We need a steerable drive wheel unit for the catalogue: a gearbox that hangs under a vehicle, drives one wheel and turns with it. The buyers are small makers of guided vehicles, pallet trucks and stackers who don't want to design gearing. They add their own 24 V motor with brake, their wheel and their steering drive. Plan on 2,000 a year, at a works cost below €700 without motor and wheel.

It carries 1000 kg on a 230 x 75 wheel. At the wheel I want 140 Nm all day, 365 Nm for the seconds of a start, and it must survive 665 Nm in an emergency stop. The motors run at 3000 rpm and give 5.5 Nm steadily and 14 Nm briefly; from that we need at least 4 km/h. Steering must be endless. Keep it below 340 mm from the chassis face to the floor, inside a 330 mm circle under the chassis, 25 mm or more off the floor, and under 30 kg. Aim for 6,000 hours at steady torque. Floors are indoors but dusty, and get mopped. Oil on the floor loses us customers, and a motor change mustn't open or drain the gearbox.

Fixed faces: the chassis has a 269 register, 5 deep, with six M10 on a 250 circle in three even pairs, 15 degrees within a pair, and is open inside that with headroom above. The motor is 190 across and 250 long, with an 85 spigot, four M6 on a 168 circle (the angles are yours) and a DIN 5480 W 16 x 1 x 14 shaft. The wheel has a 15 mm disc with a 90 hole and six M12 on a 116 circle, and is hollow behind it, 160 across; its mounting face lies 26.5 inside the tyre's outer edge. We're a gear and machining shop, but have no bevel generator or lapper, and can't back-bore.

---

**What the wheel asks for**

The wheel carries 1000 x 9.81 = 9,810 N. At a tyre radius of 115 mm, 140 Nm is 1.2 kN of pull, 365 Nm is 3.2 kN and 665 Nm is 5.8 kN. I take the same 5.8 kN as a sideways skid, about 0.6 of the wheel load.

4 km/h is 92 rpm at the wheel, so the ratio may not exceed 32.5. The motor's 14 Nm must make 365 Nm, so it may not be below 26. I choose 28.94.

**Getting the drive down past the wheel**

The motor has headroom above the chassis, but the wheel fills the space under it. The drive has to step sideways, go down beside the tyre and turn 90 degrees.

| Option | At the brief's limits | Result |
|---|---|---|
| Motor level, beside the wheel | the gearcase ends about 110 from the steering axis; 110 + 250 = 360 against 165 allowed | out |
| Worm, 29:1 | at 70% efficiency, 140 / (29 x 0.7) = 6.9 Nm against 5.5 | out |
| Planetary and bevel on the steering axis | the tyre's centre moves 70 off the axis; a start kicks the steering with 3.2 kN x 0.07 = 220 Nm | out |
| Helical stage, then spiral bevel | the tyre's centre stays 5 off the axis; the kick is 16 Nm | chosen |

The tread's inner edge is at 32.5. With 5 mm of air and a pinion tube of radius 27.5, the upright shaft stands 65 mm from the steering axis. That sets the helical centre distance.

**Splitting 28.94 between two stages**

The helical pair is 17:84 and the bevel pair 7:41. The crown gear is 137 mm across. Its drum has a radius of 83.5, which leaves 115 − 83.5 = 31.5 mm to the floor.

| Axis | Speed | Steady | Start | Stop |
|---|---|---|---|---|
| Motor input | 3000 rpm | 4.8 Nm | 12.6 Nm | 23 Nm |
| Upright shaft | 607 rpm | 24 Nm | 62 Nm | 114 Nm |
| Wheel | 104 rpm | 140 Nm | 365 Nm | 665 Nm |

These are without losses. At 94% efficiency the motor must give 5.1 Nm steadily and 13.4 Nm in a start, within its 5.5 and 14.

We can't generate or lap bevel teeth, and buying those machines would not fit the cost aim. The teeth are ball milled before hardening and vibratory finished after it. Crowning and tip relief keep the contact off the edges. I estimate flank stresses of 1000, 1600 and 2200 MPa for the three torques. The case bears about 1500 for good and 2400 briefly, so 365 Nm is strictly a starting torque.

**The overhung pinion**

The bevel pinion hangs below two 32004 tapered bearings whose cone backs are 57.8 apart. A start puts 365 / 0.0582 = 6.3 kN on the teeth. The 18 mm neck behind them is the thinnest section between teeth and bearing: 6.3 kN x 14 mm bends it to 153 MPa, and with 54 MPa of torsion that makes about 180 MPa before the radial force. A stop raises that to about 330 MPa; the radial force, the notch effect and fatigue have to be added before release. Both ends of the neck have 1.5 fillets. A shim behind the lower cup sets tooth depth, and a spacer sorted by length sets preload.

**Carrying 1000 kg beside the gearbox**

The wheel shaft runs in a 30208 and a 30207. Their pressure centres lie near x = 9 and 45, and the load at x = −5. The outer bearing carries 9,810 x 50 / 36 = 13.6 kN. With a rating near 60 kN that gives over 20,000 hours at 104 rpm, before gear forces.

**Steering ring and motor plate in one**

A bought slewing ring would need a separate motor plate and another screwed joint. I make the inner race and the plate one forging, which serves the cost aim. Forty 12 mm balls run on a 222 circle in four-point races. In a sideways skid the tilting moment at the balls is 5.8 kN x 0.294 m plus 9.8 kN x 5 mm, or 1.75 kNm. The worst ball sees 9,810 / 40 + 4 x 1,750 / (0.222 x 40) = 1.0 kN vertically, about 1.5 kN along its 45 degree contact. The sideways 5.8 kN adds 4 x 5.8 / 40 = 0.6 kN radially, shared by two contacts, or about 0.4 kN on each.

The motor has four blind M6 of its own, unevenly spaced so that it fits one way only. The gearcase screws lie flush beneath it, and the input pinion's bore is blind, so the oil stays in when the motor comes off.

**Getting a 109 mm gear under the screws**

The leg's four screws to the plate stand 29.5 and 42 mm from the upright shaft, inside the helical gear's radius of 54.6. They need metal over the gear, so the housing has a 12 mm roof there. The gear goes down through a 112 mm hatch and slides 41.5 mm sideways under the roof.

**Housing material**

The housing is an inverted L that bends under the wheel. I estimate 70 MPa under the wheel load and 230 MPa in a sideways skid. Cast aluminium yields near 200, ductile iron at 320. At this volume one cored sand casting beats a weldment with five bored or faced sides. It asks for 1 degree of draft, walls of about 7 mm and stock on the machined faces. The two pinion seats face opposite ways; as we can't back-bore, they are ground in line.

**Pieces and processes**

| Piece | Material | Process |
|---|---|---|
| Housing | ductile iron | sand cast, milled, ground in the pinion seats, painted |
| Side cover | aluminium A356 | gravity die cast, turned, drilled, painted |
| Inner and outer ring | 42CrMo4 | forged, turned, races hardened and ground |
| Wheel shaft | 42CrMo4 | forged, quenched and tempered, turned, hobbed, ground |
| Motor pinion, helical gear | 16MnCr5 | turned (gear forged first), hobbed, splines broached in the gear and shaped in the pinion's blind bore, case hardened, ground |
| Pinion shaft, crown gear | 16MnCr5 | turned (crown forged first), teeth ball milled, splines hobbed on the shaft and broached in the crown, case hardened, ground |
| Seal track, input sleeve | 100Cr6 | turned, hardened, ground |
| Input cap, filler plug, two bearing spacers | C45 | turned |
| Pinion shim | spring steel | laser cut, tumbled |
| Rating plate | aluminium | laser cut |
| Ball spacers | acetal | moulded |
| Ring seals | NBR | die cut |

Bearings, balls, lip seals, O-ring, nuts, screws, washers, the wheel shim, sealing rings, pins, oil plugs, breather and grease nipples are bought.

**Keeping oil in and dirt out**

The crown gear turns too slowly to throw oil up, so about 1.2 litres fill the case until the motor pinion's teeth dip 3 mm. The wheel seal runs on a hardened track inside a recess of the hub flange. The breather works under the motor through a slanted 3 mm hole. Level and drain plugs are sunk and can be reached with motor and wheel on. The filler lies under the motor, but oil can also go in through the level hole.

The unit has no cables. The motor's leads turn with it, so the vehicle needs a slack loop and its own limit on turns, and that isn't endless steering. A slip ring above the motor must carry the leads: 5.5 Nm at 3000 rpm is 1.7 kW, or 72 A at 24 V before losses. Its peak current, height, weight and price have to be worked out.

**Order of assembly**

1. Fit shim and cups in the pinion tube and lay in the upper cone; lower the helical gear and slide it under the roof.
2. Push the gear aside and set in the motor pinion with its bearings.
3. Bring the pinion shaft in through the drum, raise it through the gear and tighten its nut. The drain hole lies on this axis, so a straight ram can press the lower cup.
4. Fit the outer wheel bearing, seal and wheel shaft, then from the cover side the spacer, inner bearing, shim, crown gear and nut. Close the cover.
5. Press the input cap into the inner ring and build the slewing ring, feeding balls through a hole that is then plugged. Screw it to the housing on sealant, fit the input seal and fill with oil.

**Check against the brief**

| Target | Verdict |
|---|---|
| 1000 kg | to be tested; housing estimated at 70 MPa, 230 in a skid, yield 320 |
| 140 / 365 / 665 Nm | to be tested; flanks in a stop are estimated at 2200 of 2400 MPa, and the bevel teeth's root stress must be worked out first |
| 4 km/h | met, 4.5 |
| Motor 5.5 / 14 Nm | to be tested; a start needs 90% efficiency, 94% is expected |
| Endless steering | missed with a motor on; the ring turns endlessly, but the leads limit it |
| 340 mm to the floor | met, 308 |
| 330 mm circle | met, 299 over the grease nipples |
| 25 mm off the floor | met, 31.5 |
| 30 kg | estimated at about 26 with oil; the slip ring's weight is still to be added |
| 6,000 h | to be tested; the weaker pinion bearing is estimated at 7,600 |
| No oil on the floor, dust and mop water kept out | open; the leg's joint must be changed as below, then the seals tested |
| Motor change with the gearbox shut | met; its M6 holes end 8 deep in 15 mm of plate, and the pinion's bore is blind |
| Chassis face | met; 269 spigot, 5 high, and six M10 on 250 in pairs 15 degrees apart; the grease elbows stay 3.5 mm under it |
| Motor and wheel faces | met in the sizes given: 85 opening, four M6 on 168, 16 x 1 x 14 spline; 90 spigot, six M12 on 116, face 26.5 inside the tyre's edge. The motor's spigot must be shorter than 8.5 and its shaft shorter than 32.5, which buyers must confirm |
| €700 at 2,000 a year | not costed, and the slip ring comes on top; prices and bevel milling hours are still to be worked out; the one-piece ring and plate, the single casting and the milled bevel teeth serve it |

The grease elbows stand 144 from the axis, outside the register. Upright, they would rise 6 mm above the chassis' underside, and the chassis would need two pockets there. So both point sideways along the rim: their thread's axis lies 9 mm under the chassis and the bend reaches 5.5 above it, which leaves 3.5 mm of air, and 1.5 beside a grease gun's mouthpiece about 15 mm across.

Weak spots to be settled before release:
- Milled bevel teeth keep their hardening distortion, so noise and contact pattern need checking.
- The outer edge of the leg's joint may open by some hundredths of a millimetre in a skid, and only sealant closes it. It needs more clamping force or a stiffer edge, enough to stay shut by calculation; neither is in the model yet.
- The heavy casting sections may hide voids; the first castings should be X-rayed.

**Tethered leads**

The model that follows has no slip ring. That holds up its release, because the leads stop the steering after a few turns.

design.py (build123d, millimetres) builds the pieces and their assembly, and ends with product, the parts list, where each made piece names the folder of its shop programs. Part 1 of 2:

FILE: design.py
"""AGV drive wheel unit: a slewing ring over a two-stage helical and spiral bevel gearbox."""

import functools
from math import acos, asin, atan, atan2, cos, degrees, hypot, log, pi, radians, sin, sqrt, tan

from build123d import *


# ---- Ratings: 1000 kg on a 230 x 75 wheel, whose tread lies from x = -42.5 to 32.5
wheel_load, tyre_r = 9810, 115
stop_torque = 665  # N m at the wheel, in an emergency stop with the largest brake; 140 continuous, 365 for the seconds of a start

# ---- Main sizes. Heights are measured from the housing's top face, x from the steering axis.
wheel_z = -164
shaft_x = 65  # steering axis to pinion shaft
lead_in = 0.5
edge_break = 0.4  # on the cut edges and mouths that a hand meets
tight, input_tight, seat_tight, track_tight, cap_tight = 0.015, 0.012, 0.02, 0.06, 0.06  # interference on the diameter: cones, input journals, cups, seal track, input cap
sliding = 0.01  # play on the diameter of rings that are pushed home by hand
draft = 1

# ---- Slewing ring
ring_d, ring_top, ring_bottom = 270, 29, 5
ring_spigot_d, ring_spigot_h = 269, 5
ring_bore_d, ring_land_d = 230, 224
chassis_circle, chassis_thread = 250, 10
chassis_angles = [120 * k + angle for k in range(3) for angle in (15, 30)]
race_d, race_z, ball_d = 222, 15, 12
race_arc, race_play = 6.3, 0.02  # gothic arch, four points of contact
ball_count, spacer_d, spacer_web, spacer_cup, spacer_hole = 40, 9.5, 5.38, 0.5, 3  # the train is sorted to leave 1 to 2 of slack, for heat and for the last ball
ball_step = 2 * degrees(asin((ball_d + spacer_web) / race_d))
filler_angle, filler_d, filler_from, filler_to = 82.5, 13, 113.5, 134.5
filler_pin_r, filler_pin_d, filler_pin_l, filler_pin_out, plug_groove_r = 122.5, 4, 22, 3, race_d / 2 + 0.2  # the pin stands out to be pulled
puller_thread, puller_depth = 5, 5.5  # in the plug's outer end
nipple_angles, nipple_thread, nipple_depth, grease_d = (-30, 172.5), 6, 7, 3
inner_d, rim_d, rim_top, recess_d, plate_top, opening_d = 220, 200, 26, 192, 15, 85
relief_d, relief_h = 90, 6.5  # the input cap's seat under the motor opening
top_seal_d, top_seal_z = 197, 23
seal_t, seal_groove, seal_lift = 2, 1.7, 0.4  # the seals are squeezed and bonded into their grooves; the outer ring lifts their lips
low_seal_z = ring_bottom + seal_lift - seal_groove
low_seal_d, low_seal_outer = 216, 234
screw_circle, screw_angles, inner_screw = 176, (90, 120), (-43.5, 34)
leg_screw_angles = (14, 27)


def both_sides(angles, *more):
    places = [*((screw_circle / 2 * cos(radians(a)), screw_circle / 2 * sin(radians(a))) for a in angles), *more]
    return [(x, side * y) for side in (1, -1) for x, y in places]


plate_screws, leg_screws = both_sides(screw_angles, inner_screw), both_sides(leg_screw_angles)
plate_thread, plate_screw_l, leg_screw_l, plate_hole, plate_head_d, plate_head_h = 8, 16, 20, 9, 14, 8
oil_ports, oil_recess_d, oil_seat_z, oil_thread = [(-59, 17), (-59, -17)], 20, 6, 10
vent_d, vent_z, vent_dip = 3, 7, 30  # from the breather's recess out through the plate's underside, so that it breathes under the motor
dowels, dowel_d, dowel_l, dowel_in, dowel_tight = [(-55.5, 0), (56, -66)], 5, 10, 5, 0.02  # the second is a diamond pin
motor_circle, motor_angles, motor_thread, motor_depth = 168, (164.5, 230, 295, 360), 6, 8  # uneven, so that the motor fits one way only

# ---- Housing
parting_x, top_stock, seat_stock, wall, blend, top_chamfer = 64, 5, 2.5, 7, 3, 1
leg_half, leg_back, leg_front, leg_edge, cheek = 83.2, 57, 83, 110, 8
band_r, band_z, shoulder_x, shoulder_z = 143, -33, 115, -59
cone_top, cone_foot = (136, -36), (80, -98)
rib_y, rib_t, rib_top, rib_foot = 26, 8, (139, -30), (114, -90)
drum_r, drum_back = 83.5, 40
drum_room, drum_floor, drum_bore, drum_bore_x = 72, 46, 69.75, 68  # cored behind, milled round the crown gear
top_level = drum_r - wheel_z  # the drum is the lowest point; with its wheel it rides 31.5 over the floor
neck_r, neck_x = 53.5, 6.5
neck_edge_r = neck_r + 0.1  # the chamfer on the neck's face runs out here, short of the gussets
nose_r, nose_x = 45.5, -4
gusset_count, gusset_t = 6, 6
bowl_x, bowl_r, bowl_z, bowl_round = 26, 68, -43, 23
keel_r, keel_h = 26, 1.5  # thickens the floor under the lower input bearing
flange_z, flange_slope, flange_half = -12.5, 1.5, 100
flange_outline = [(parting_x + 5, 70), (parting_x + 5, flange_half), (-11, flange_half - 1.5), (-12.5, 87), (-50, 86), (-74, 28)]
roof_z, chamber_x, chamber_r, chamber_z, chamber_round = -12, 28.5, 58.5, -35, 10
hatch_x, hatch_r, hatch_z, keyhole_r = 23.5, 56, -30, 22  # milled ways in for the helical gear and for the upper pinion bearing
tube_r, tube_top, tube_throat, cup_lead = 27.5, -33, 36.5, 3
channel_r, channel_z = 23, -122  # the lower pinion bearing's way up the drum's floor
input_boss_r, input_boss_top, input_relief = 21, -30.5, 0.5
gallery_w, gallery_h, gallery_x = 14, 4, -18.5  # from filler and breather to the gear chamber
drain_seat, plug_recess_d, plug_sunk = 79, 18, 4.5  # the drain lies on the pinion's axis: a straight ram passes it to press the lower cup
plug_chamfer_z = plug_sunk - 2 * edge_break  # over the seat; low enough to go all round the curved and drafted skin
level_x, level_z = 92, -22  # filled through and up to this plug with 1.2 litres, the helical pair dips 3 mm into the oil
drain_plane = Plane((shaft_x, 0, wheel_z - drain_seat), (1, 0, 0), (0, 0, -1))
level_plane = Plane((level_x, leg_half - plug_sunk - 0.5, level_z), (1, 0, 0), (0, 1, 0))

# ---- Side cover
cover_x, cover_lean, cover_d, cover_t = 104, 10, 166, 6
cover_circle, cover_count, cover_thread, cover_screw_l, cover_hole, cover_seat, cover_notch = 156, 6, 5, 12, 5.5, 3, 14
cover_washer_d, cover_washer_t = 10, 1
seat_edge_from, seat_edge_clear = 113, 0.5  # the seat's edge is broken from rib to rib, round the drum's bottom; the cut runs out so far beyond it
cover_depth, register_d, register_h, register_depth, dish_d, dish_h = 9.5, 143, 2.2, 2.5, 134, 2
cord, gland_w, gland_h = 1.5, 2.1, 1.15  # O-ring on the cover's spigot, inside the screws
label_w, label_h, label_t, label_round, label_up = 57, 27, 0.5, 1, 44.5
cover_plane = Plane((cover_x, 0, wheel_z), (0, 1, 0), (cos(radians(cover_lean)), 0, -sin(radians(cover_lean))))
wheel_plane = Plane((0, 0, wheel_z), (0, 0, 1), (1, 0, 0))

# ---- Tapered bearings: bore, outside, overall width, cone width, cup width, then the abutments at the small end: largest on the shaft, least in the housing
bearing_32004, bearing_30208, bearing_30207 = (20, 42, 15, 15, 12, 25, 36), (40, 80, 19.75, 18, 16, 49, 69), (35, 72, 18.25, 17, 15, 44, 62)
cage_room, cage_out = 3, 1.5  # behind each cup, and how far the cage stands into it
pinion_seat, outer_seat, inner_seat = (size[1] - seat_tight for size in (bearing_32004, bearing_30208, bearing_30207))  # N7
shim_t = 0.5  # shims are chosen in assembly for pinion depth and backlash, the spacers by their length for preload
seal_track_d, oil_seal_w = 55, 8

# ---- Helical stage
gear_module, pinion_teeth, gear_teeth, gear_shift, gear_backlash = 1.25, 17, 84, 0.6, 0.06
helix = degrees(acos(gear_module * (pinion_teeth + gear_teeth) / (2 * shaft_x)))
gear_top, gear_bottom, gear_hub_d, gear_hub_top, gear_hub_bottom = -15.5, -29.5, 28, -13.5, -30.5
gear_rim_d, gear_web, gear_pilot_h = 94, 8, 4
grip_circle, grip_d, grip_count = 66, 12, 4  # to carry the gear, and to hold it against its nut

# ---- Input. The pinion stands between two ball bearings, and each takes the helix's thrust one way, 520 N at most
bearing_16002, bearing_16004 = (15, 32, 8), (20, 42, 8)
lower_input_z, upper_input_z, end_float = input_boss_top - bearing_16002[2], -14, 0.1  # the bearings' undersides
pinion_bottom, pinion_shoulder_d, pinion_end = input_boss_top + 0.5, 19, 1
motor_spline, motor_spline_end, spline_mouth_d, chip_room_d, chip_room_end = (16, 1, 14), -14, 18, 16.4, -17.5  # DIN 5480 N 16 x 1 x 14, 9H
cap_bottom, cap_top, cap_hub_d, cap_throat, input_seal_w = -13.5, 4, 52, 37, 7
sleeve_bottom, sleeve_tight = upper_input_z + bearing_16004[2], 0.02
sleeve_d, sleeve_top = 30, 6.5  # the sleeve's end shows in the motor opening

# ---- Bevel stage and pinion shaft
# With a load factor of 1.5 the flanks see 1000 MPa at the steady torque, 1600 while accelerating and 2200 in the stop; the case bears 1500 for good and 2400 briefly
bevel_module, bevel_teeth, crown_teeth, bevel_face, spiral, bevel_pressure, bevel_backlash = 3.35, 7, 41, 21, 30, 24, 0.1
bevel_form = {bevel_teeth: (1.9, 1.1, 0.75), crown_teeth: (pi - 1.9, 0.55, 1.35)}  # thickness, addendum, dedendum in modules
crowning, tip_relief, bevel_case = 0.015, 0.015, 0.5  # the pinion's gaps widen by that share toward toe and heel; all tips are eased
cone_distance = bevel_module * hypot(bevel_teeth, crown_teeth) / 2
heel = bevel_module * crown_teeth / 2
toe = heel - bevel_face
bevel_neck_d, bevel_neck_w, collar_d, collar_w = 18, 3.5, 28, 3.5
neck_fillet, collar_fillet = 1.5, 0.6  # the second is the largest that the corner of a 32004 cone clears
collar_top = wheel_z + heel + bevel_neck_w + collar_w
lower_cone_z, upper_cone_z = collar_top, gear_hub_bottom  # the cones' back faces
lower_cup_z, upper_cup_z = lower_cone_z + bearing_32004[2], upper_cone_z - bearing_32004[2]
lower_cup_mouth, lower_shoulder_z = lower_cup_z - bearing_32004[4] - lead_in, lower_cup_z + shim_t
pinion_shim_d = bearing_32004[1] - 0.5  # the depth shim lies behind the lower cup, clear of the seat's corner
gear_spline, gear_spline_from, gear_spline_to, runout_d, runout_from = (0.6, 28, 0.5), -20, -14, 15.8, gear_hub_bottom + gear_pilot_h - lead_in  # module, teeth, shift
pinion_thread, pinion_pitch, pinion_relief_d, pinion_thread_from, pinion_shaft_top = 15, 1, 13.4, -11.5, -1
pinion_washer, pinion_nut = (pinion_thread, 28, 2.5), (pinion_thread, 24, 21, 8.6, 4, 1.5)  # nut: thread, outside, face, height, slots' width and depth

# ---- Wheel shaft and crown gear, along x
hub_d, hub_face, hub_back, hub_chamfer = 140, -16, 5, 1.5
hub_spigot_d, hub_spigot_h, hub_hollow_d = 90, 10, 70
hub_recess_d, hub_recess_x, track_bore, track_w = 95, -5.5, 48, 10
bolt_circle, bolt_count, bolt_thread, bolt_l, bolt_depth, wheel_disc, washer_t = 116, 6, 12, 30, 15.2, 15, 2.5
outer_cone_x = hub_back  # the cone's back face
outer_cup_x = outer_cone_x + bearing_30208[2]
inner_cup_x = outer_cup_x + 2 * cage_room
inner_cone_x = inner_cup_x + bearing_30207[2]
outer_throat, inner_throat = 70, 64  # the shoulder between the cups is stepped for their cages
wheel_spacer_x = outer_cone_x + bearing_30208[3]
crown_spline, crown_spline_from, crown_spline_to, wheel_runout_d, crown_pilot_end = (1, 32, 0), 65, 82, 29, 55.5
wheel_thread, wheel_pitch, wheel_relief_d, wheel_shaft_end = 25, 1.5, 22.7, 101
wheel_washer, wheel_nut = (wheel_thread, 44, 4), (wheel_thread, 38, 33, 10.5, 5, 2.5)
crown_seat, crown_seat_d = 85, 47  # the washer's recess
crown_hub_d, crown_hub_x, crown_web_x, crown_back, crown_edge, crown_flat_r = 48, inner_cone_x + shim_t, 79, 89, 87, 58


def polar(radius, angle):
    return radius * cos(angle), radius * sin(angle)


def half_section(points, rounds=()):
    """The half section of a turned piece from (radius, z) corners; rounds: (radius, z, fillet radius)."""
    with BuildSketch(Plane.XZ) as section:
        Polygon(*points, align=None)
        for r, z, radius in rounds:
            fillet(section.vertices().sort_by_distance((r, z, 0))[0], radius)
    return section.sketch


def round_bar(radius, start, end, plane=Plane.XY, at=(0, 0), end_radius=None):
    """A cylinder or cone along the plane's normal."""
    base = Plane(plane.from_local_coords((*at, start)), plane.x_dir, plane.z_dir)
    return Solid.make_cone(radius, end_radius, end - start, base) if end_radius else Solid.make_cylinder(radius, end - start, base)


def countersink(d, start, plane):
    """A 90 degree cone that opens from a hole's wall along the plane's normal."""
    return round_bar(d / 2, start, start + 2, plane, end_radius=d / 2 + 2)


def slope(length, angle=draft):
    return length * tan(radians(angle))


# ======== Housing

def between_cheeks(half):
    """All that lies between the leg's two sides, which lean in from the parting."""
    with BuildPart() as slab:
        with BuildSketch():
            side = [(leg_back, half - slope(parting_x - leg_back)), (parting_x, half), (band_r + 5, half - slope(band_r + 5 - parting_x))]
            Polygon(*[(x, -y) for x, y in side], *side[::-1], align=None)
        extrude(amount=-2 * wheel_z, both=True)
    return slab.part


def leg_body():
    """Web and cheeks, with the band and its cone on top."""
    with BuildPart() as head:
        revolve(half_section([(0, cone_foot[1]), cone_foot, cone_top, (band_r, band_z), (band_r, top_stock), (0, top_stock)], [(band_r, band_z, 2), (*cone_top, 6)]))
        add(between_cheeks(leg_half), mode=Mode.INTERSECT)
        fillet(head.edges().filter_by(Axis.Z).filter_by_position(Axis.X, leg_edge, band_r), blend)
    with BuildPart() as leg:
        with BuildSketch(Plane.XZ) as side:
            Polygon((leg_back, wheel_z), (leg_edge - 8, wheel_z), (leg_edge, wheel_z + 40), (leg_edge, shoulder_z), (shoulder_x, band_z + 3), (leg_back, band_z + 3), align=None)
            fillet(side.vertices().filter_by_position(Axis.X, leg_edge - 0.1, leg_edge + 0.1), 40)
        extrude(amount=drum_r + 5, both=True)
        add(between_cheeks(leg_half), mode=Mode.INTERSECT)
        with BuildSketch():
            root, mouth = leg_half - cheek, leg_half - cheek + slope(band_r - leg_front)
            Polygon((leg_front, -root), (band_r, -mouth), (band_r, mouth), (leg_front, root), align=None)
        extrude(amount=-2 * wheel_z, both=True, mode=Mode.SUBTRACT)
        fillet([edge for edge in leg.edges() if edge.center().X > leg_edge - 6 and edge.bounding_box().size.Z > 1], 2.5)
        fillet(leg.edges().filter_by(Axis.Z).filter_by_position(Axis.X, leg_front - 0.1, leg_front + 0.1), blend)
        add(head.part)
        fillet(leg.edges().filter_by(Axis.Z).group_by(Axis.X)[0], 2.5)
    return leg.part


def leg_rib(side):
    """One of the two ribs between band and drum."""
    with BuildPart() as rib:
        with BuildSketch(Plane.XZ.offset(-side * rib_y)):
            Polygon((shaft_x + 2, rib_foot[1]), rib_foot, rib_top, (shaft_x + 2, rib_top[1]), align=None)
        extrude(amount=rib_t, both=True)
        with BuildSketch(Plane.YZ.offset(parting_x)):
            with Locations((side * rib_y, 0)):
                Rectangle(rib_t + slope(band_r - parting_x), -2 * wheel_z)
        extrude(amount=band_r - parting_x, taper=draft, mode=Mode.INTERSECT)
        fillet(rib.faces().sort_by(Axis.X)[-1].edges().sort_by(SortBy.LENGTH)[-2:], 2)
    return rib.part


def bowl_plan(radius, centre=bowl_x):
    """Round at the motor's end, flaring toward the leg."""
    lean = radians(2 * draft)
    x, y = centre - radius * sin(lean), radius * cos(lean)
    wide = y + (parting_x - x) * tan(lean)
    with BuildSketch() as plan:
        with BuildLine():
            ThreePointArc((x, y), (centre - radius, 0), (x, -y))
            Polyline((x, -y), (parting_x, -wide), (parting_x, wide), (x, y))
        make_face()
    return plan.sketch


def bowl_body():
    """The bowl in which the helical gear is lowered before it slides under the roof."""
    with BuildPart() as bowl:
        extrude(bowl_plan(bowl_r), amount=5 - bowl_z, dir=(0, 0, -1), taper=2 * draft)
        split(bisect_by=Plane((parting_x, 0, bowl_z), z_dir=(slope(1), 0, 1)))
        fillet([edge for edge in bowl.faces().sort_by(Axis.Z)[0].edges() if edge.center().X < parting_x - 5], bowl_round)
    return bowl.part


def keel_body():
    with BuildPart() as keel:
        extrude(Plane.XY.offset(bowl_z + 3) * bowl_plan(keel_r, 0), amount=6, dir=(0, 0, -1), taper=45)
        split(bisect_by=Plane((parting_x, 0, bowl_z - keel_h), z_dir=(slope(1), 0, 1)))
    return keel.part


def flange_body():
    """The flange that the motor plate is screwed to."""
    with BuildPart() as flange:
        with BuildSketch(Plane.XY.offset(top_stock)) as plan:
            Polygon(*[(x, -y) for x, y in flange_outline[::-1]], *flange_outline, align=None)
            for (x, y), radius in zip(flange_outline[1:], (4.9, 6, 5, 10, 10)):
                fillet([v for v in plan.vertices() if hypot(v.X - x, abs(v.Y) - y) < 0.1], radius)
        extrude(amount=flange_z - 2 * top_stock)
        split(bisect_by=Plane((parting_x, 0, flange_z), z_dir=(slope(1, flange_slope), 0, 1)))
        fillet([edge for edge in flange.faces().sort_by(Axis.Z)[0].edges() if edge.center().X < parting_x + 4.9], 2)
    return flange.part


def drum_body():
    """Drum, neck, nose and gussets, with stock on the cover seat, the nose and the neck's face."""
    far = cover_x + 25
    back_r, root_r, nose_end = drum_r - slope(parting_x - drum_back), neck_r + slope(drum_back - neck_x), nose_x - seat_stock
    raw_r, raw_x = nose_r + seat_stock, neck_x - seat_stock
    outline = [(0, nose_end), (raw_r - slope(raw_x - nose_end), nose_end), (raw_r, raw_x), (neck_r, raw_x), (root_r, drum_back), (back_r, drum_back),
               (drum_r, parting_x), (drum_r - slope(far - parting_x), far), (0, far)]
    with BuildPart() as gusset:
        for x, reach, thick in ((drum_back + 2, drum_r - 1.5, gusset_t + slope(drum_back - neck_x)), (neck_x + 0.5, neck_r + 2, gusset_t - slope(drum_back - neck_x))):
            with BuildSketch(Plane.XY.offset(x)):
                with Locations(((nose_r + reach) / 2, 0)):
                    RectangleRounded(reach - nose_r, thick, 1.5)
        loft()
    with BuildPart() as drum:
        revolve(half_section(outline, [(back_r, drum_back, blend), (root_r, drum_back, 5), (raw_r, raw_x, 2)]))
        with PolarLocations(0, gusset_count):
            add(gusset.part)
    with BuildPart() as placed:
        add(wheel_plane * drum.part)
        split(bisect_by=cover_plane.offset(seat_stock), keep=Keep.BOTTOM)
    return placed.part


@functools.cache
def housing_outside():
    """The solid outside of the casting, with its machining stock."""
    with BuildPart() as head:
        add(flange_body())
        add(bowl_body())
        fillet([edge for edge in head.edges(Select.NEW) if edge.center().X < parting_x - 4], blend)
    with BuildPart() as body:
        add(leg_body())
        add(head.part)
        fillet([edge for edge in body.edges(Select.NEW) if edge.center().X < leg_back + 1 and edge.center().Z < -top_stock], blend)
        add(drum_body())
        for side in (1, -1):
            add(leg_rib(side))
            fillet(body.edges(Select.NEW), blend)
        add(keel_body())
        add(round_bar(tube_r, channel_z, tube_top, at=(shaft_x, 0)))
        with BuildSketch(Plane.XZ):  # fills the wedges between cheeks and drum
            Polygon((shaft_x, wheel_z + 29), (leg_edge - 3, wheel_z + 29), (leg_edge - 3, wheel_z + 49), (shaft_x, wheel_z + 49 + slope(leg_edge - shaft_x)), align=None)
        extrude(amount=leg_half - cheek / 2, both=True)
    return body.part


@functools.cache
def housing_room():
    """The cored room: gear chamber, hollow leg, pinion tube, drum and neck."""
    inner_half = leg_half - wall - 0.5
    with BuildPart() as basin:
        extrude(Plane.XY.offset(roof_z) * bowl_plan(chamber_r, chamber_x), amount=roof_z - chamber_z, dir=(0, 0, -1))
        fillet([edge for edge in basin.faces().sort_by(Axis.Z)[0].edges() if edge.center().X < parting_x - 5], chamber_round)
    with BuildPart() as room:
        inset = wall * hypot(cone_top[0] - cone_foot[0], cone_top[1] - cone_foot[1]) / (cone_top[1] - cone_foot[1])
        revolve(half_section([(0, cone_foot[1]), (cone_foot[0] - inset, cone_foot[1]), (cone_top[0] - inset, cone_top[1]), (band_r - wall, band_z + wall), (band_r - wall, roof_z), (0, roof_z)], [(band_r - wall, roof_z, blend)]))
        with Locations((parting_x, 0, roof_z)):
            Box(leg_front - wall - parting_x, 2 * drum_r, roof_z - wheel_z - 35, align=(Align.MIN, Align.CENTER, Align.MAX))
        with Locations((parting_x, 0, 0)):
            Box(band_r, 2 * inner_half, -2 * wheel_z, align=(Align.MIN, Align.CENTER, Align.CENTER), mode=Mode.INTERSECT)
        fillet([edge for face in room.faces().filter_by(Axis.Y) for edge in face.edges()], 2.5)
        add(basin.part)
        add(round_bar(tube_r + 0.5, wheel_z, tube_top, at=(shaft_x, 0)), mode=Mode.SUBTRACT)
        add(round_bar(input_boss_r, bowl_z, input_boss_top + seat_stock), mode=Mode.SUBTRACT)
        add(round_bar(bearing_16002[1] / 2 - seat_stock, lower_input_z + seat_stock, roof_z))  # the input bearing's seat is cored, so that its boss is no thicker than the floor that feeds it
        add(round_bar(plug_recess_d / 2 + 2, -wall, 0, level_plane), mode=Mode.SUBTRACT)
        with BuildSketch(Plane.XY.offset(roof_z - 1)):
            with Locations((hatch_x, 0)):
                Circle(hatch_r - 3)
            with Locations((shaft_x, 0)):
                Circle(keyhole_r - 3)
        extrude(amount=top_stock - roof_z + 1)
        add(round_bar(tube_throat / 2 - seat_stock, wheel_z, roof_z, at=(shaft_x, 0)))
        add(round_bar(channel_r, channel_z, lower_cup_mouth - 2, at=(shaft_x, 0)))
        outer_r, inner_r, throat_r, mouth_r = (d / 2 - seat_stock for d in (bearing_30208[1], bearing_30207[1], inner_throat, 2 * drum_bore))
        bore = [(0, nose_x - seat_stock), (outer_r, nose_x - seat_stock), (outer_r, outer_cup_x - seat_stock), (throat_r, outer_cup_x - seat_stock), (throat_r, inner_cup_x + seat_stock),
                (inner_r, inner_cup_x + seat_stock), (inner_r, drum_floor), (drum_room, drum_floor), (drum_room, drum_bore_x - 1), (mouth_r, drum_bore_x + 5), (mouth_r, cover_x + 20), (0, cover_x + 20)]
        add(wheel_plane * Solid.revolve(half_section(bore, [(drum_room, drum_floor, 5)]).face(), 360, Axis.Z))
    return room.part


def cover_screws():
    return [polar(cover_circle / 2, 2 * pi * k / cover_count) for k in range(cover_count)]


def seat_edge_path(count=12):
    """Points just outside the cover seat, where its plane cuts the drafted drum."""
    points = []
    for angle in (radians(seat_edge_from + (540 - 2 * seat_edge_from) * k / count) for k in range(count + 1)):
        across, up = polar(drum_r - slope(cover_x - parting_x + slope(drum_r * sin(angle), cover_lean)) + seat_edge_clear, angle)
        points.append((across, up / cos(radians(cover_lean))))
    return points


def seat_edge_cut():
    """The vee that breaks the cover seat's edge."""
    path, depth = Edge.make_spline([cover_plane.from_local_coords(point) for point in seat_edge_path()]), edge_break + seat_edge_clear
    with BuildPart() as vee:
        with BuildSketch(Plane(path @ 0, cover_plane.z_dir, path % 0)):
            Polygon((-depth, 0), (depth, -2 * depth), (depth, 2 * depth), align=None)
        sweep(path=path)
    return vee.part


def gallery_ends(port):
    """From an oil port toward the middle of the bowl."""
    return port, (gallery_x, port[1])


def make_housing():
    with BuildPart() as housing:
        add(housing_outside())
        split(bisect_by=Plane.XY, keep=Keep.BOTTOM)
        chamfer(housing.faces().sort_by(Axis.Z)[-1].outer_wire().edges(), top_chamfer)
        add(housing_room(), mode=Mode.SUBTRACT)
        add(round_bar(hatch_r, hatch_z, 1, at=(hatch_x, 0)), mode=Mode.SUBTRACT)
        add(round_bar(keyhole_r, roof_z - 2, 1, at=(shaft_x, 0)), mode=Mode.SUBTRACT)
        # Seat of the lower input bearing, H7; the floor is relieved under the inner ring
        floor, seat_r, boss = lower_input_z, (bearing_16002[1] + sliding) / 2, input_boss_r + 1
        revolve(half_section([(0, floor - input_relief), (seat_r - 2, floor - input_relief), (seat_r - 2, floor), (seat_r, floor), (seat_r, input_boss_top - lead_in), (seat_r + lead_in, input_boss_top),
                              (boss, input_boss_top), (boss, input_boss_top + 4), (0, input_boss_top + 4)]), mode=Mode.SUBTRACT)
        # Pinion tube: two cup seats, each with a shoulder and a lead-in. The shop cannot back-bore, so they are ground in line
        cup_r, throat_r, mouth = pinion_seat / 2, tube_throat / 2, lower_cup_mouth - cup_lead
        tube = [(0, mouth), (cup_r + slope(cup_lead, 30), mouth), (cup_r, lower_cup_mouth), (cup_r, lower_shoulder_z), (throat_r, lower_shoulder_z), (throat_r, upper_cup_z), (cup_r, upper_cup_z), (cup_r, tube_top - lead_in),
                (cup_r + lead_in + 1, tube_top + 1), (0, tube_top + 1)]
        with Locations((shaft_x, 0)):
            add(Solid.revolve(half_section(tube).face(), 360, Axis.Z), mode=Mode.SUBTRACT)
        # Neck: faced and turned where the hub runs, seal and outer cup in one bore, the inner cup behind the shoulder
        outer_r, inner_r, step = outer_seat / 2, inner_seat / 2, outer_cup_x + cage_room
        neck = [(0, nose_x - 4), (neck_r + 8, nose_x - 4), (neck_r + 8, neck_x + edge_break), (neck_edge_r, neck_x + edge_break), (neck_edge_r - edge_break, neck_x), (nose_r, neck_x),
                (nose_r, nose_x + edge_break), (nose_r - edge_break, nose_x), (outer_r + 1, nose_x), (outer_r, nose_x + 1), (outer_r, outer_cup_x),
                (outer_throat / 2, outer_cup_x), (outer_throat / 2, step), (inner_throat / 2, step), (inner_throat / 2, inner_cup_x), (inner_r, inner_cup_x), (inner_r, drum_floor - 1),
                (inner_r + 2, drum_floor + 1), (0, drum_floor + 1)]
        add(wheel_plane * Solid.revolve(half_section(neck).face(), 360, Axis.Z), mode=Mode.SUBTRACT)
        add(round_bar(drum_bore, drum_bore_x, cover_x + 20, wheel_plane), mode=Mode.SUBTRACT)
        # Cover seat, O-ring gland, register and tapped holes
        add(round_bar(drum_r + 2, 0, 2 * seat_stock, cover_plane), mode=Mode.SUBTRACT)
        add(seat_edge_cut(), mode=Mode.SUBTRACT)
        add(round_bar(register_d / 2 + gland_w, -gland_h, 1, cover_plane), mode=Mode.SUBTRACT)
        add(round_bar(register_d / 2, -register_depth, 1, cover_plane), mode=Mode.SUBTRACT)
        with Locations(cover_plane):
            with Locations(*cover_screws()):
                Hole(cover_thread / 2, cover_depth)
        # Top face: screws, dowels and oil galleries
        with Locations(*plate_screws, *leg_screws):
            Hole(plate_thread / 2, 2 - roof_z)
        with Locations(*dowels):
            Hole((dowel_d - dowel_tight) / 2, dowel_l - dowel_in)
        with BuildSketch():
            for port in oil_ports:
                start, end = gallery_ends(port)
                SlotCenterPoint(((start[0] + end[0]) / 2, port[1]), end, gallery_w)
        extrude(amount=-gallery_h, mode=Mode.SUBTRACT)
        # Drain and oil level: DIN 908 plugs M10 x 1, sunk so that nothing stands out, and reached with motor and wheel on
        for plane in (drain_plane, level_plane):
            add(round_bar(plug_recess_d / 2, 0, plug_sunk + 1, plane), mode=Mode.SUBTRACT)
            add(countersink(plug_recess_d, plug_chamfer_z, plane), mode=Mode.SUBTRACT)
            add(round_bar(oil_thread / 2, -wall - 3, 1, plane), mode=Mode.SUBTRACT)
    return housing.part


def cover_outline():
    radius, spigot, dish = cover_d / 2, register_d / 2 - 0.05, dish_d / 2
    return [(0, dish_h), (dish - 2, dish_h), (dish, -register_h), (spigot - 0.3, -register_h), (spigot, 0.3 - register_h), (spigot, 0), (radius - edge_break, 0), (radius, edge_break),
            (radius, cover_t - lead_in), (radius - lead_in, cover_t), (0, cover_t)]


def make_side_cover():
    with BuildPart() as cover:
        revolve(half_section(cover_outline()))
        with BuildSketch(Plane.XY.offset(cover_seat)):
            with PolarLocations(cover_circle / 2 + cover_notch / 2, cover_count):
                SlotCenterToCenter(cover_notch, cover_notch)
        extrude(amount=cover_t, mode=Mode.SUBTRACT)
        with Locations(*cover_screws()):
            Hole(cover_hole / 2)
    return cover.part


def make_rating_plate():
    with BuildPart() as plate:
        with BuildSketch():
            RectangleRounded(label_w, label_h, label_round)
        extrude(amount=label_t)
    return plate.part


# ======== Slewing ring

def race_points(side, land, stock=0.0, count=8):
    """The gothic arch from its lower lip to its upper one. side: 1 in the outer ring, -1 in the inner."""
    off, arc = (race_arc - ball_d / 2 - race_play) / sqrt(2), race_arc - stock
    lip, apex = acos((abs(land - race_d / 2) + off) / arc), asin(off / arc)
    upper = [(arc * cos(a) - off, arc * sin(a) - off) for a in (apex + (lip - apex) * k / count for k in range(count + 1))]
    return [(race_d / 2 + side * r, race_z + z) for r, z in [(r, -z) for r, z in upper[:0:-1]] + upper]


def ring_section(outline, side, land):
    """A ring's half section: straight from the race's upper lip round to its lower one, then the two arcs."""
    race = race_points(side, land, count=2)
    with BuildSketch(Plane.XZ) as section:
        with BuildLine():
            Polyline(race[-1], *outline, race[0])
            ThreePointArc(*race[:3])
            ThreePointArc(*race[2:])
        make_face()
    return section.sketch


def radial_plane(angle):
    return Plane((0, 0, race_z), (0, 0, 1), (*polar(1, radians(angle)), 0))


def outer_ring_outline():
    land, bore, spigot, outer, step = ring_land_d / 2, ring_bore_d / 2, ring_spigot_d / 2, ring_d / 2, ring_top - ring_spigot_h
    return [(land, top_seal_z + seal_lift), (bore, top_seal_z + seal_lift), (bore, ring_top - lead_in), (bore + lead_in, ring_top), (spigot - lead_in, ring_top), (spigot, ring_top - lead_in), (spigot, step),
            (outer - 0.2, step), (outer, step - 0.2), (outer, ring_bottom + lead_in), (outer - lead_in, ring_bottom), (land + lead_in, ring_bottom), (land, ring_bottom + lead_in)]


def make_outer_ring():
    with BuildPart() as ring:
        revolve(ring_section(outer_ring_outline(), 1, ring_land_d / 2))
        with Locations(Plane.XY.offset(ring_top)):
            with Locations(*[polar(chassis_circle / 2, radians(angle)) for angle in chassis_angles]):
                Hole(chassis_thread / 2)
        add(round_bar(filler_pin_d / 2, ring_bottom, ring_bottom + filler_pin_l - filler_pin_out + 0.5, at=polar(filler_pin_r, radians(filler_angle))), mode=Mode.SUBTRACT)
        chamfer([edge for face in ring.faces().filter_by(Axis.Z) for mouth in face.inner_wires() for edge in mouth.edges() if edge.radius < chassis_thread], edge_break)
        for angle in nipple_angles:  # DIN 71412 grease nipples, M6
            add(round_bar(nipple_thread / 2, ring_d / 2 - nipple_depth, ring_d / 2 + 1, radial_plane(angle)), mode=Mode.SUBTRACT)
            add(round_bar(grease_d / 2, race_d / 2, ring_d / 2, radial_plane(angle)), mode=Mode.SUBTRACT)
            add(countersink(nipple_thread, ring_d / 2 - edge_break, radial_plane(angle)), mode=Mode.SUBTRACT)
        add(round_bar(filler_d / 2, race_d / 2 - 2, ring_d / 2 + 1, radial_plane(filler_angle)), mode=Mode.SUBTRACT)
        add(countersink(filler_d, ring_d / 2 - edge_break, radial_plane(filler_angle)), mode=Mode.SUBTRACT)
    return ring.part


def inner_ring_outline():
    land, rim, recess, opening = inner_d / 2, rim_d / 2, recess_d / 2, opening_d / 2
    return [(land, top_seal_z - lead_in), (land - lead_in, top_seal_z), (top_seal_d / 2, top_seal_z), (top_seal_d / 2, top_seal_z + seal_groove), (rim, top_seal_z + seal_groove),
            (rim, rim_top - edge_break), (rim - edge_break, rim_top), (recess + 1, rim_top), (recess, rim_top - 1), (recess, plate_top), (opening + lead_in, plate_top), (opening, plate_top - lead_in),
            (opening, relief_h), (relief_d / 2, relief_h), (relief_d / 2, lead_in), (relief_d / 2 + lead_in, 0), (land - lead_in, 0), (land, lead_in),
            (land, low_seal_z), (low_seal_d / 2, low_seal_z), (low_seal_d / 2, low_seal_z + seal_groove), (land, low_seal_z + seal_groove)]


def motor_holes():
    return [polar(motor_circle / 2, radians(angle)) for angle in motor_angles]


def vent_plane():
    """Its normal points down the vent, from the wall of the breather's recess."""
    x, y = oil_ports[0]
    return Plane((x - oil_recess_d / 2, y, vent_z), (0, 1, 0), (-cos(radians(vent_dip)), 0, -sin(radians(vent_dip))))


def make_inner_ring():
    """Inner race and motor plate in one. The motor sits in the opening, 85 H8, and has four M6 of its own."""
    with BuildPart() as ring:
        revolve(ring_section(inner_ring_outline(), -1, inner_d / 2))
        with Locations(Plane.XY.offset(plate_top)):
            with Locations(*plate_screws, *leg_screws):
                CounterBoreHole(plate_hole / 2, plate_head_d / 2, plate_head_h)
            with Locations(*oil_ports):
                CounterBoreHole(oil_thread / 2, oil_recess_d / 2, plate_top - oil_seat_z)
            with Locations(*dowels):
                Hole(dowel_d / 2 + 0.01)
            with Locations(*motor_holes()):
                Hole(motor_thread / 2, motor_depth)
        floor = ring.edges().filter_by_position(Axis.Z, plate_top - 0.1, plate_top + 0.1)
        chamfer([edge for edge in floor if edge.radius < oil_recess_d], edge_break)
        add(round_bar(vent_d / 2, -vent_d, 3 * vent_z, vent_plane()), mode=Mode.SUBTRACT)
    return ring.part


def input_cap_outline():
    """Outside, then bore, both from the underside up."""
    rim, hub, seat, throat = (relief_d + cap_tight) / 2, cap_hub_d / 2, (bearing_16004[1] + sliding) / 2, cap_throat / 2
    shoulder, seal_z, lip = sleeve_bottom + end_float, cap_top - input_seal_w - lead_in, opening_d / 2
    outside = [(hub - lead_in, cap_bottom), (hub, cap_bottom + lead_in), (hub, -1.5), (hub + 2, lead_in), (rim - 0.3, lead_in), (rim, lead_in + 0.3), (rim, relief_h - lead_in), (rim - lead_in, relief_h)]
    bore = [(seat + lead_in, cap_bottom), (seat, cap_bottom + lead_in), (seat, shoulder), (throat, shoulder), (throat, seal_z), (seat, seal_z), (seat, cap_top - lead_in), (seat + lead_in, cap_top),
            (lip - 1, cap_top), (lip, cap_top + 1), (lip, relief_h)]
    return outside, bore


def make_input_cap():
    """Carries the upper input bearing and the lip seal that shuts the oil bath."""
    outside, bore = input_cap_outline()
    with BuildPart() as cap:
        revolve(half_section(outside + bore[::-1]))
    return cap.part


def plug_outline():
    radius = filler_d / 2 - 0.015
    return [(0, filler_from), (radius - 0.2, filler_from), (radius, filler_from + 0.2), (radius, filler_to - lead_in), (radius - lead_in, filler_to), (0, filler_to)]


def make_filler_plug():
    """Its groove stands back from the race, so that the balls pass it unloaded."""
    with BuildPart() as plug:
        revolve(half_section(plug_outline()))
        with Locations((0, 0, plug_groove_r)):
            Cylinder(ball_d / 2, 2 * filler_d, rotation=(90, 0, 0), mode=Mode.SUBTRACT)
        with Locations((0, 0, filler_pin_r)):
            Cylinder(filler_pin_d / 2 + 0.01, 2 * filler_d, rotation=(0, 90, 0), mode=Mode.SUBTRACT)
        with Locations((0, 0, filler_to)):
            Hole(puller_thread / 2, puller_depth)
    return plug.part


def make_ball_spacer():
    end, radius = spacer_web / 2 + spacer_cup, spacer_d / 2
    with BuildPart() as spacer:
        revolve(half_section([(spacer_hole / 2 + slope(end), -end), (radius - slope(end), -end), (radius, 0), (radius - slope(end), end), (spacer_hole / 2 + slope(end), end), (spacer_hole / 2, 0)]))
        with Locations(*[(0, 0, way * (spacer_web / 2 + ball_d / 2 + 0.1)) for way in (1, -1)]):
            Sphere(ball_d / 2 + 0.1, mode=Mode.SUBTRACT)
    return spacer.part


def flat_ring(bore, outside, thickness):
    with BuildPart() as ring:
        with BuildSketch():
            Circle(outside / 2)
            Circle(bore / 2, mode=Mode.SUBTRACT)
        extrude(amount=thickness)
    return ring.part


def make_upper_ring_seal():
    return flat_ring(top_seal_d, ring_bore_d, seal_t)


def make_lower_ring_seal():
    return flat_ring(low_seal_d, low_seal_outer, seal_t)


# ======== Involute teeth and splines

def tip_radius(module, teeth, helix_angle=0.0, shift=0.0):
    return module * (teeth / 2 / cos(radians(helix_angle)) + 1 + shift)


def tooth_gaps(module, teeth, helix_angle=0.0, shift=0.0, backlash=0.0):
    """The gaps of a hobbed gear, 20 degrees, seen along its axis; a tooth stands on +x."""
    lean = cos(radians(helix_angle))
    pitch_r, pressure = module * teeth / 2 / lean, atan(tan(radians(20)) / lean)
    base_r, tip_r = pitch_r * cos(pressure), tip_radius(module, teeth, helix_angle, shift) + 0.1
    root_r, thick = pitch_r - module * (1.25 - shift), module * (pi / 2 + 2 * shift * tan(radians(20))) / lean - backlash
    low = max(base_r, root_r + 0.25 * module)

    def half_gap(r):
        roll = acos(base_r / r)
        return pi / teeth - (thick / 2 / pitch_r + tan(pressure) - pressure - tan(roll) + roll)

    root = [(root_r, 0.45 * half_gap(low)), (root_r + 0.3 * (low - root_r), 0.85 * half_gap(low))]
    flank = [(r, half_gap(r)) for r in (low + (tip_r - low) * share for share in (0, 0.2, 0.55, 1))]
    gaps = []
    for middle in (2 * pi * (k + 0.5) / teeth for k in range(teeth)):
        left, right = ([Vector(polar(r, middle + side * turn)) for r, turn in root + flank] for side in (1, -1))
        sides = [Edge.make_spline(points) for points in (left[2:], right[2:], right[2::-1] + left[:3])]
        gaps.append(Face(Wire([*sides, Edge.make_three_point_arc(left[-1], polar(tip_r, middle), right[-1])])))
    return gaps


def hobbed(start, end, module, teeth, helix_angle=0.0, shift=0.0, backlash=0.0):
    """What the hob takes away between two heights; the tooth on +x starts at the lower one."""
    twist = degrees(tan(radians(helix_angle)) * 2 * cos(radians(helix_angle)) / (module * teeth))
    gaps = tooth_gaps(module, teeth, helix_angle, shift, backlash)
    if not helix_angle:
        return [Solid.extrude(Pos(0, 0, start) * gap, (0, 0, end - start)) for gap in gaps]
    first = Solid.extrude_linear_with_rotation(Pos(0, 0, start - 0.2) * Rot(0, 0, -0.2 * twist) * gaps[0], (0, 0, 0), (0, 0, end - start + 0.4), twist * (end - start + 0.4))
    return [first.rotate(Axis.Z, 360 * k / teeth) for k in range(teeth)]


def splined(start, end, module, teeth, shift):
    return hobbed(start, end, module, teeth, shift=shift)


def spline_d(module, teeth, shift):
    return 2 * tip_radius(module, teeth, shift=shift)


def spline_bore_d(module, teeth, shift):
    return module * (teeth + 2 * shift - 1.6)


def spline_bore(module, teeth, shift):
    """The corners of a broached spline with straight flanks, to take the hobbed one."""
    middle_r, corners = module * (teeth / 2 + shift), []
    pressure = acos(cos(radians(20)) * module * teeth / 2 / middle_r)
    half = (pi / 2 + 2 * shift * tan(radians(20))) / teeth + tan(radians(20)) - radians(20) - tan(pressure) + pressure
    for k in range(teeth):
        for rise, side in ((-0.8, -1), (1.15, -1), (1.15, 1), (-0.8, 1)):
            radius = middle_r + rise * module
            corners.append(polar(radius, 2 * pi * k / teeth + side * asin((half * middle_r + 0.02 - rise * module * tan(pressure - half)) / radius)))
    return corners


def broached(spline, start, end):
    return Solid.extrude(Face(Wire.make_polygon([(x, y, start) for x, y in spline_bore(*spline)])), (0, 0, end - start))


def din_5480_flanks(size, module, teeth, count=2):
    """The 30 degree involute flanks of a DIN 5480 hub, in turn round the bore, each as count + 1 points."""
    pitch_r, pressure, minor, major = module * teeth / 2, radians(30), size / 2 - module, size / 2 + 0.05 * module
    space = pi * module / 2 + (size - module * (teeth + 1.1)) * tan(pressure) + 0.04

    def half_space(r):
        roll = acos(pitch_r * cos(pressure) / r)
        return space / 2 / pitch_r + tan(pressure) - pressure - tan(roll) + roll

    radii = [minor + (major - minor) * k / count for k in range(count + 1)]
    return [[polar(r, 2 * pi * k / teeth + side * half_space(r)) for r in radii[::-side]] for k in range(teeth) for side in (-1, 1)]


def motor_pinion_outline():
    """Outside from the foot up, then the bore from the mouth down. The upper journal is under the teeth's roots, so that the hob runs out over it."""
    tip, lower, upper = tip_radius(gear_module, pinion_teeth, helix, gear_shift), (bearing_16002[0] + input_tight) / 2, (bearing_16004[0] + input_tight) / 2
    shoulder, mouth, minor, chips = pinion_shoulder_d / 2, spline_mouth_d / 2, motor_spline[0] / 2 - motor_spline[1], chip_room_d / 2
    outside = [(0, lower_input_z), (lower - lead_in, lower_input_z), (lower, lower_input_z + lead_in), (lower, input_boss_top), (shoulder, input_boss_top), (shoulder, pinion_bottom), (tip, pinion_bottom),
               (tip, upper_input_z), (upper, upper_input_z), (upper, pinion_end - lead_in), (upper - 0.3, pinion_end)]
    inside = [(mouth, pinion_end), (minor, pinion_end - slope(mouth - minor, 55)), (minor, motor_spline_end), (chips, motor_spline_end), (chips, chip_room_end), (minor, chip_room_end),
              (minor, chip_room_end - 1), (0, chip_room_end - 1)]
    return outside, inside


def make_motor_pinion():
    """Right-handed. It takes a motor shaft to DIN 5480 W 16 x 1 x 14."""
    flanks = din_5480_flanks(*motor_spline)
    with BuildPart() as pinion:
        revolve(half_section(sum(motor_pinion_outline(), [])))
        add(hobbed(pinion_bottom, upper_input_z, gear_module, pinion_teeth, helix, gear_shift, gear_backlash), mode=Mode.SUBTRACT)
        with BuildSketch(Plane.XY.offset(motor_spline_end)):
            with BuildLine():
                for flank, following in zip(flanks, flanks[1:] + flanks[:1]):
                    ThreePointArc(*flank)
                    Line(flank[-1], following[0])
            make_face()
        extrude(amount=pinion_end - motor_spline_end, mode=Mode.SUBTRACT)
    return pinion.part


def helical_gear_outline():
    """The upper and the lower face, each from the bore outward, and the bore from below: pilot, then the spline's lead-in."""
    tip, minor, hub, rim = tip_radius(gear_module, gear_teeth, helix, -gear_shift), spline_bore_d(*gear_spline) / 2, gear_hub_d / 2, gear_rim_d / 2
    sunk, pilot, step = (gear_top - gear_bottom - gear_web) / 2, bearing_32004[0] / 2, gear_hub_bottom + gear_pilot_h
    upper = [(minor, gear_hub_top), (hub, gear_hub_top), (hub + 7, gear_top - sunk), (rim - sunk, gear_top - sunk), (rim, gear_top), (tip, gear_top)]
    lower = [(pilot + lead_in, gear_hub_bottom), (hub, gear_hub_bottom), (hub + 4.5, gear_bottom + sunk), (rim - sunk, gear_bottom + sunk), (rim, gear_bottom), (tip, gear_bottom)]
    return upper, lower, [(pilot, gear_hub_bottom + lead_in), (pilot, step), (minor, step + pilot - minor)]


def grip_holes():
    return [polar(grip_circle / 2, 2 * pi * k / grip_count) for k in range(grip_count)]


def make_helical_gear():
    """Left-handed. Its ground pilot centres it on the upper bearing's seat."""
    upper, lower, bore = helical_gear_outline()
    with BuildPart() as gear:
        revolve(half_section(upper + lower[::-1] + bore))
        add(hobbed(gear_bottom, gear_top, gear_module, gear_teeth, -helix, -gear_shift, gear_backlash), mode=Mode.SUBTRACT)
        add(broached(gear_spline, gear_hub_bottom, gear_hub_top), mode=Mode.SUBTRACT)
        with Locations(*grip_holes()):
            Hole(grip_d / 2)
    return gear.part


# ======== Spiral bevel pair: spherical involutes along a logarithmic spiral

def pitch_cone(teeth):
    return atan(teeth / (bevel_teeth + crown_teeth - teeth))


def cone_at(teeth, modules):
    """The cone that lies so many modules over the pitch cone at the heel."""
    return pitch_cone(teeth) + atan(modules * bevel_module / cone_distance)


def tip_cone(teeth):
    return cone_at(teeth, bevel_form[teeth][1])


def spiral_turn(teeth, distance):
    """How far a tooth has turned about its axis at that distance from the apex."""
    hand = 1 if teeth == bevel_teeth else -1
    return hand * tan(radians(spiral)) / sin(pitch_cone(teeth)) * log(distance / (cone_distance - bevel_face / 2))


def gap_profile(teeth):
    """One side of a tooth gap as (cone angle, turn from the gap's middle): the root fillet, then the flank."""
    thick, addendum, dedendum = bevel_form[teeth]
    pitch = pitch_cone(teeth)
    base = asin(sin(pitch) * cos(radians(bevel_pressure)))

    def half_gap(cone):
        involute = [acos(min(cos(a) / cos(base), 1)) / sin(base) - acos(min(tan(base) / tan(a), 1)) for a in (pitch, cone)]
        eased = tip_relief * (max(cone - pitch, 0) / (tip_cone(teeth) - pitch)) ** 2
        return (pi - thick + (bevel_backlash / 2 + 2 * eased) / bevel_module) / teeth - involute[0] + involute[1]

    low, high, root = max(base, cone_at(teeth, -1.1)), cone_at(teeth, addendum + 0.1), cone_at(teeth, -dedendum)
    fillet_side = [(low - (low - root) * cos(a), half_gap(low) * sin(a)) for a in (0, pi / 6, pi / 3)]
    return fillet_side, [(cone, half_gap(cone)) for cone in (low + (high - low) * (k / 6) ** 1.6 for k in range(7))]


def gap_widening(teeth, distance):
    """The pinion's teeth are crowned along their length."""
    return 1 + crowning * (teeth == bevel_teeth) * (2 * (distance - cone_distance) / bevel_face + 1) ** 2


def gap_point(teeth, distance, cone, turn):
    return Vector(*polar(distance * sin(cone), turn * gap_widening(teeth, distance) + spiral_turn(teeth, distance)), distance * cos(cone))


def gap_section(teeth, distance):
    """The gap's flat section at that distance from the apex."""
    middle = gap_point(teeth, distance, pitch_cone(teeth), 0)
    normal = Vector(0, 0, 1) if teeth == bevel_teeth else Vector(middle.X, middle.Y, 0).normalized()

    def on_plane(cone, turn):
        reach = distance
        for _ in range(8):
            reach *= middle.dot(normal) / gap_point(teeth, reach, cone, turn).dot(normal)
        return gap_point(teeth, reach, cone, turn)

    fillet_side, flank = gap_profile(teeth)
    left, right = ([on_plane(cone, side * turn) for cone, turn in fillet_side + flank] for side in (1, -1))
    over = [on_plane(cone_at(teeth, bevel_form[teeth][1] + 1), side * flank[-1][1]) for side in (1, -1)]
    root = Edge.make_spline(right[3:0:-1] + left[:4], parameters=list(range(7)))
    flanks = [Edge.make_spline(points, parameters=list(range(7))) for points in (left[3:], right[:2:-1])]
    return Wire([root, flanks[0], *Wire.make_polygon([left[-1], *over, right[-1]], close=False).edges(), flanks[1]])


def bevel_gaps(teeth, apex, first):
    start, end, count = toe - 3, heel + 2.5, 13 if teeth == bevel_teeth else 5
    gap = Solid.make_loft([gap_section(teeth, start * (end / start) ** (k / (count - 1))) for k in range(count)])
    return [Pos(0, 0, apex) * Rot(0, 0, first + 360 * k / teeth) * gap for k in range(teeth)]


def pinion_shaft_outline():
    """The lower cone is pressed on; the upper one and the gear's pilot slide on, so that a spacer can be tried without a press."""
    seat, upper, tip, neck, spline = (bearing_32004[0] + tight) / 2, (bearing_32004[0] - sliding) / 2, tan(tip_cone(bevel_teeth)), bevel_neck_d / 2, spline_d(*gear_spline) / 2
    head, thread, relief_end = wheel_z + heel, pinion_thread / 2, pinion_thread_from
    return [(0, wheel_z + toe), (toe * tip, wheel_z + toe), (heel * tip, head), (neck, head), (neck, head + bevel_neck_w), (collar_d / 2, head + bevel_neck_w), (collar_d / 2, collar_top),
            (seat, collar_top), (seat, lower_cup_z), (seat - 0.2, lower_cup_z + 1), (seat - 0.2, upper_cup_z - 4), (upper, upper_cup_z - 3), (upper, runout_from - lead_in), (upper - lead_in, runout_from), (runout_d / 2, runout_from),
            (runout_d / 2, gear_spline_from), (spline, gear_spline_from), (spline, gear_spline_to - 0.8), (spline - 0.8, gear_spline_to), (pinion_relief_d / 2, gear_spline_to), (pinion_relief_d / 2, relief_end),
            (thread, relief_end), (thread, pinion_shaft_top - 0.6), (thread - 0.6, pinion_shaft_top), (0, pinion_shaft_top)]


def make_pinion_shaft():
    head = wheel_z + heel  # the gaps run out into a neck behind the heel
    outline, neck, waist = pinion_shaft_outline(), bevel_neck_d / 2, head + bevel_neck_w / 2
    with BuildPart() as teeth:
        revolve(half_section([*outline[:4], (neck, waist), (0, waist)], [(*outline[3], neck_fillet)]))
        add(bevel_gaps(bevel_teeth, wheel_z, 0), mode=Mode.SUBTRACT)
    with BuildPart() as shaft:
        revolve(half_section([(0, waist), (neck, waist), *outline[4:]], [(*outline[4], neck_fillet), (*outline[7], collar_fillet)]))
        add(splined(gear_spline_from, gear_spline_to, *gear_spline), mode=Mode.SUBTRACT)
        add(teeth.part)
    return shaft.part

def crown_gear_outline():
    """The toothed face and the back, each from the bore outward."""
    rise, pilot, minor = 1 / tan(tip_cone(crown_teeth)), bearing_30207[0] / 2, spline_bore_d(*crown_spline) / 2
    hub, step = crown_hub_d / 2, crown_spline_from - 2.5
    front = [(minor, step + pilot - minor), (pilot, step), (pilot, crown_hub_x + lead_in), (pilot + lead_in, crown_hub_x), (hub - lead_in, crown_hub_x), (hub, crown_hub_x + lead_in), (hub, crown_web_x - 11),
             (hub + 4, crown_web_x - 9), (hub + 7, crown_web_x), (toe - 3, crown_web_x), (toe, shaft_x + toe * rise), (heel, shaft_x + heel * rise)]
    recess = crown_seat_d / 2
    return front, [(minor, crown_seat), (recess - 1, crown_seat), (recess, crown_seat + 1), (recess, crown_back), (crown_flat_r, crown_back), (heel, crown_edge)]


def make_crown_gear():
    front, back = crown_gear_outline()
    with BuildPart() as gear:
        revolve(half_section(front + back[::-1]))
        add(bevel_gaps(crown_teeth, shaft_x, 180 / crown_teeth), mode=Mode.SUBTRACT)
        add(broached(crown_spline, crown_pilot_end, crown_back), mode=Mode.SUBTRACT)
    return gear.part


# ======== Wheel shaft

def wheel_bolts():
    return [polar(bolt_circle / 2, 2 * pi * k / bolt_count) for k in range(bolt_count)]


def wheel_shaft_outline():
    """The wheel's side and the gearbox's side, each from the axis outward."""
    hub, spigot, nose, recess = hub_d / 2, hub_spigot_d / 2, hub_face - hub_spigot_h, hub_recess_d / 2
    boss, outer, inner, pilot, thread = (track_bore + track_tight) / 2, (bearing_30208[0] + tight) / 2, (bearing_30207[0] + tight) / 2, bearing_30207[0] / 2 - 0.015, wheel_thread / 2
    step, relief_end, spline = wheel_spacer_x - 0.75, crown_seat + 1, spline_d(*crown_spline) / 2
    wheel_side = [(0, hub_face - 2), (hub_hollow_d / 2 - 8, hub_face - 2), (hub_hollow_d / 2, nose), (spigot - 1, nose), (spigot, nose + 1), (spigot, hub_face), (hub - hub_chamfer, hub_face), (hub, hub_face + hub_chamfer)]
    gear_side = [(0, wheel_shaft_end), (thread - 1, wheel_shaft_end), (thread, wheel_shaft_end - 1), (thread, relief_end), (wheel_relief_d / 2, relief_end), (wheel_relief_d / 2, crown_spline_to),
                 (spline - 1, crown_spline_to), (spline, crown_spline_to - 1), (spline, crown_spline_from), (wheel_runout_d / 2, crown_spline_from), (wheel_runout_d / 2, crown_pilot_end), (pilot - lead_in, crown_pilot_end), (pilot, crown_pilot_end - lead_in),
                 (pilot, inner_cone_x), (inner, inner_cone_x), (inner, step), (outer - lead_in, step), (outer, step - lead_in), (outer, outer_cone_x), (boss - lead_in, outer_cone_x), (boss, outer_cone_x - lead_in),
                 (boss, hub_recess_x), (recess - 0.5, hub_recess_x), (recess + 0.5, hub_back), (hub - lead_in, hub_back), (hub, hub_back - lead_in)]
    return wheel_side, gear_side


def make_wheel_shaft():
    """The flange takes a 230 x 75 wheel: spigot 90, six M12 on 116."""
    wheel_side, gear_side = wheel_shaft_outline()
    with BuildPart() as shaft:
        revolve(half_section(wheel_side + gear_side[::-1], [(wheel_runout_d / 2, crown_pilot_end, 1.5)]))
        add(splined(crown_spline_from, crown_spline_to, *crown_spline), mode=Mode.SUBTRACT)
        for at in wheel_bolts():
            add(round_bar(bolt_thread / 2, hub_face, hub_face + bolt_depth, at=at), mode=Mode.SUBTRACT)
    return shaft.part


def sleeve_outline(bore, outside, length):
    a, b, c = bore / 2, outside / 2, 0.3
    return [(a + c, 0), (b - c, 0), (b, c), (b, length - c), (b - c, length), (a + c, length), (a, length - c), (a, c)]


def pinion_spacer_outline():
    return sleeve_outline(bearing_32004[0] + 0.1, bearing_32004[5], upper_cup_z - lower_cup_z)


def wheel_spacer_outline():
    """Stepped, to pass inside the cage of each bearing."""
    bore, length = bearing_30207[0] + 0.1, inner_cone_x - bearing_30207[3] - wheel_spacer_x
    wide, slim = sleeve_outline(bore, bearing_30208[5] - 1, length), sleeve_outline(bore, bearing_30207[5], length)
    return [*wide[:3], (wide[2][0], 2.5), (slim[2][0], 4.5), *slim[3:]]


def track_outline(bore, outside, length):
    """A ring for a seal to run on; the long chamfer lifts the lip."""
    *start, (b, _), _, before, last, first = sleeve_outline(bore, outside, length)
    return [*start, (b, length - 1.5), (b - 0.7, length), before, last, first]


seal_track = (track_bore, seal_track_d, track_w)
input_sleeve = (bearing_16004[0] + input_tight - sleeve_tight, sleeve_d, sleeve_top - sleeve_bottom)


def make_seal_track():
    """A hardened and ground ring for the oil seal's lip."""
    with BuildPart() as ring:
        revolve(half_section(track_outline(*seal_track)))
    return ring.part


def make_input_sleeve():
    """Likewise for the input seal; its bore leads the motor's shaft to the spline."""
    with BuildPart() as ring:
        revolve(half_section(track_outline(*input_sleeve)))
    return ring.part


def make_pinion_spacer():
    with BuildPart() as spacer:
        revolve(half_section(pinion_spacer_outline()))
    return spacer.part


def make_pinion_shim():
    """Cut in graded thicknesses. DIN 988 has no ring of this outside whose bore clears the cage."""
    return flat_ring(tube_throat, pinion_shim_d, shim_t)


def make_wheel_spacer():
    with BuildPart() as spacer:
        revolve(half_section(wheel_spacer_outline()))
    return spacer.part


# ======== Bought parts

def raceway(size, z):
    """The radius of a tapered bearing's outer race, from the cone's back face."""
    bore, outside, width = size[:3]
    return outside / 2 - 0.15 * (outside - bore) + slope(width - z, 13) * 0.75


def make_bearing_cone(size):
    """Inner ring with its rollers and the cage's small end, back face at z = 0."""
    bore, outside, width, cone_w, cup_w, shaft_limit, housing_limit = size
    rib, near, far, cage_end = bore / 2 + 0.2 * (outside - bore), width - cup_w, cone_w - 1.5, width + cage_out
    cage_in, cage_rim = shaft_limit / 2 + 1, min(housing_limit / 2, raceway(size, width)) - 1
    with BuildPart() as cone:
        revolve(half_section([(bore / 2 + 0.6, 0), (rib, 0), (rib, 1.5), (raceway(size, near) - 0.05, near), (raceway(size, far) - 0.05, far), (cage_rim, far), (cage_rim, cage_end), (cage_in, cage_end),
                              (cage_in, cone_w), (bore / 2, cone_w), (bore / 2, 0.6)]))
    return cone.part


def make_bearing_cup(size):
    bore, outside, width, cone_w, cup_w = size[:5]
    near = width - cup_w
    with BuildPart() as cup:
        revolve(half_section([(raceway(size, near), near), (outside / 2, near), (outside / 2, width - 0.6), (outside / 2 - 0.6, width), (raceway(size, width), width)]))
    return cup.part


def make_ball_bearing_ring(size, inner):
    bore, outside, width = size
    inner_land, outer_land, pitch = bore + 0.32 * (outside - bore), outside - 0.32 * (outside - bore), (bore + outside) / 2
    with BuildPart() as ring:
        revolve(half_section(sleeve_outline(*((bore, inner_land) if inner else (outer_land, outside)), width)))
        add(Pos(0, 0, width / 4) * flat_ring(*((inner_land - 1, pitch - 0.05) if inner else (pitch + 0.05, outer_land + 1)), width / 2))
    return ring.part


def make_lip_seal(shaft, outside, width):
    """DIN 3760 A, its lip toward +z."""
    lip, rim = shaft / 2, outside / 2
    with BuildPart() as seal:
        revolve(half_section([(lip + 1, 0), (rim, 0), (rim, width - 0.5), (rim - 0.5, width), (rim - 2, width), (rim - 2, 2), (lip + 3, 2), (lip + 3, width - 1.5), (lip + 1, width - 1.5), (lip, width - 2.5), (lip, width - 3.5)]))
    return seal.part


def make_cover_o_ring():
    with BuildPart() as ring:
        Torus((register_d + cord) / 2, cord / 2)
    return ring.part


def hexagon(across_flats, height, top=True, bottom=True):
    """A hexagon from z = 0 with its corners turned off."""
    flat, corner = across_flats / 2, across_flats / sqrt(3) + 0.01
    drop = slope(corner - flat, 30)
    with BuildPart() as head:
        with BuildSketch():
            RegularPolygon(flat, 6, major_radius=False)
        extrude(amount=height)
        low, high = [(flat - 0.01, 0), (corner, drop)] if bottom else [(corner, 0)], [(corner, height - drop), (flat - 0.01, height)] if top else [(corner, height)]
        revolve(half_section([(0, 0), *low, *high, (0, height)]), mode=Mode.INTERSECT)
    return head.part


def shank(d, length):
    return half_section([(0, -length), (d / 2 - 0.6, -length), (d / 2, 0.6 - length), (d / 2, 0), (0, 0)])


def make_hex_bolt(d, length, across_flats, height):
    with BuildPart() as bolt:
        add(hexagon(across_flats, height, bottom=False))
        revolve(shank(d, length))
    return bolt.part


def make_socket_screw(d, length, head_d, head_h, key, key_depth):
    with BuildPart() as screw:
        revolve(half_section([(0, 0), (head_d / 2, 0), (head_d / 2, head_h - 0.6), (head_d / 2 - 0.6, head_h), (0, head_h)]))
        revolve(shank(d, length))
        with BuildSketch(Plane.XY.offset(head_h)):
            RegularPolygon(key / 2, 6, major_radius=False)
        extrude(amount=-key_depth, mode=Mode.SUBTRACT)
    return screw.part
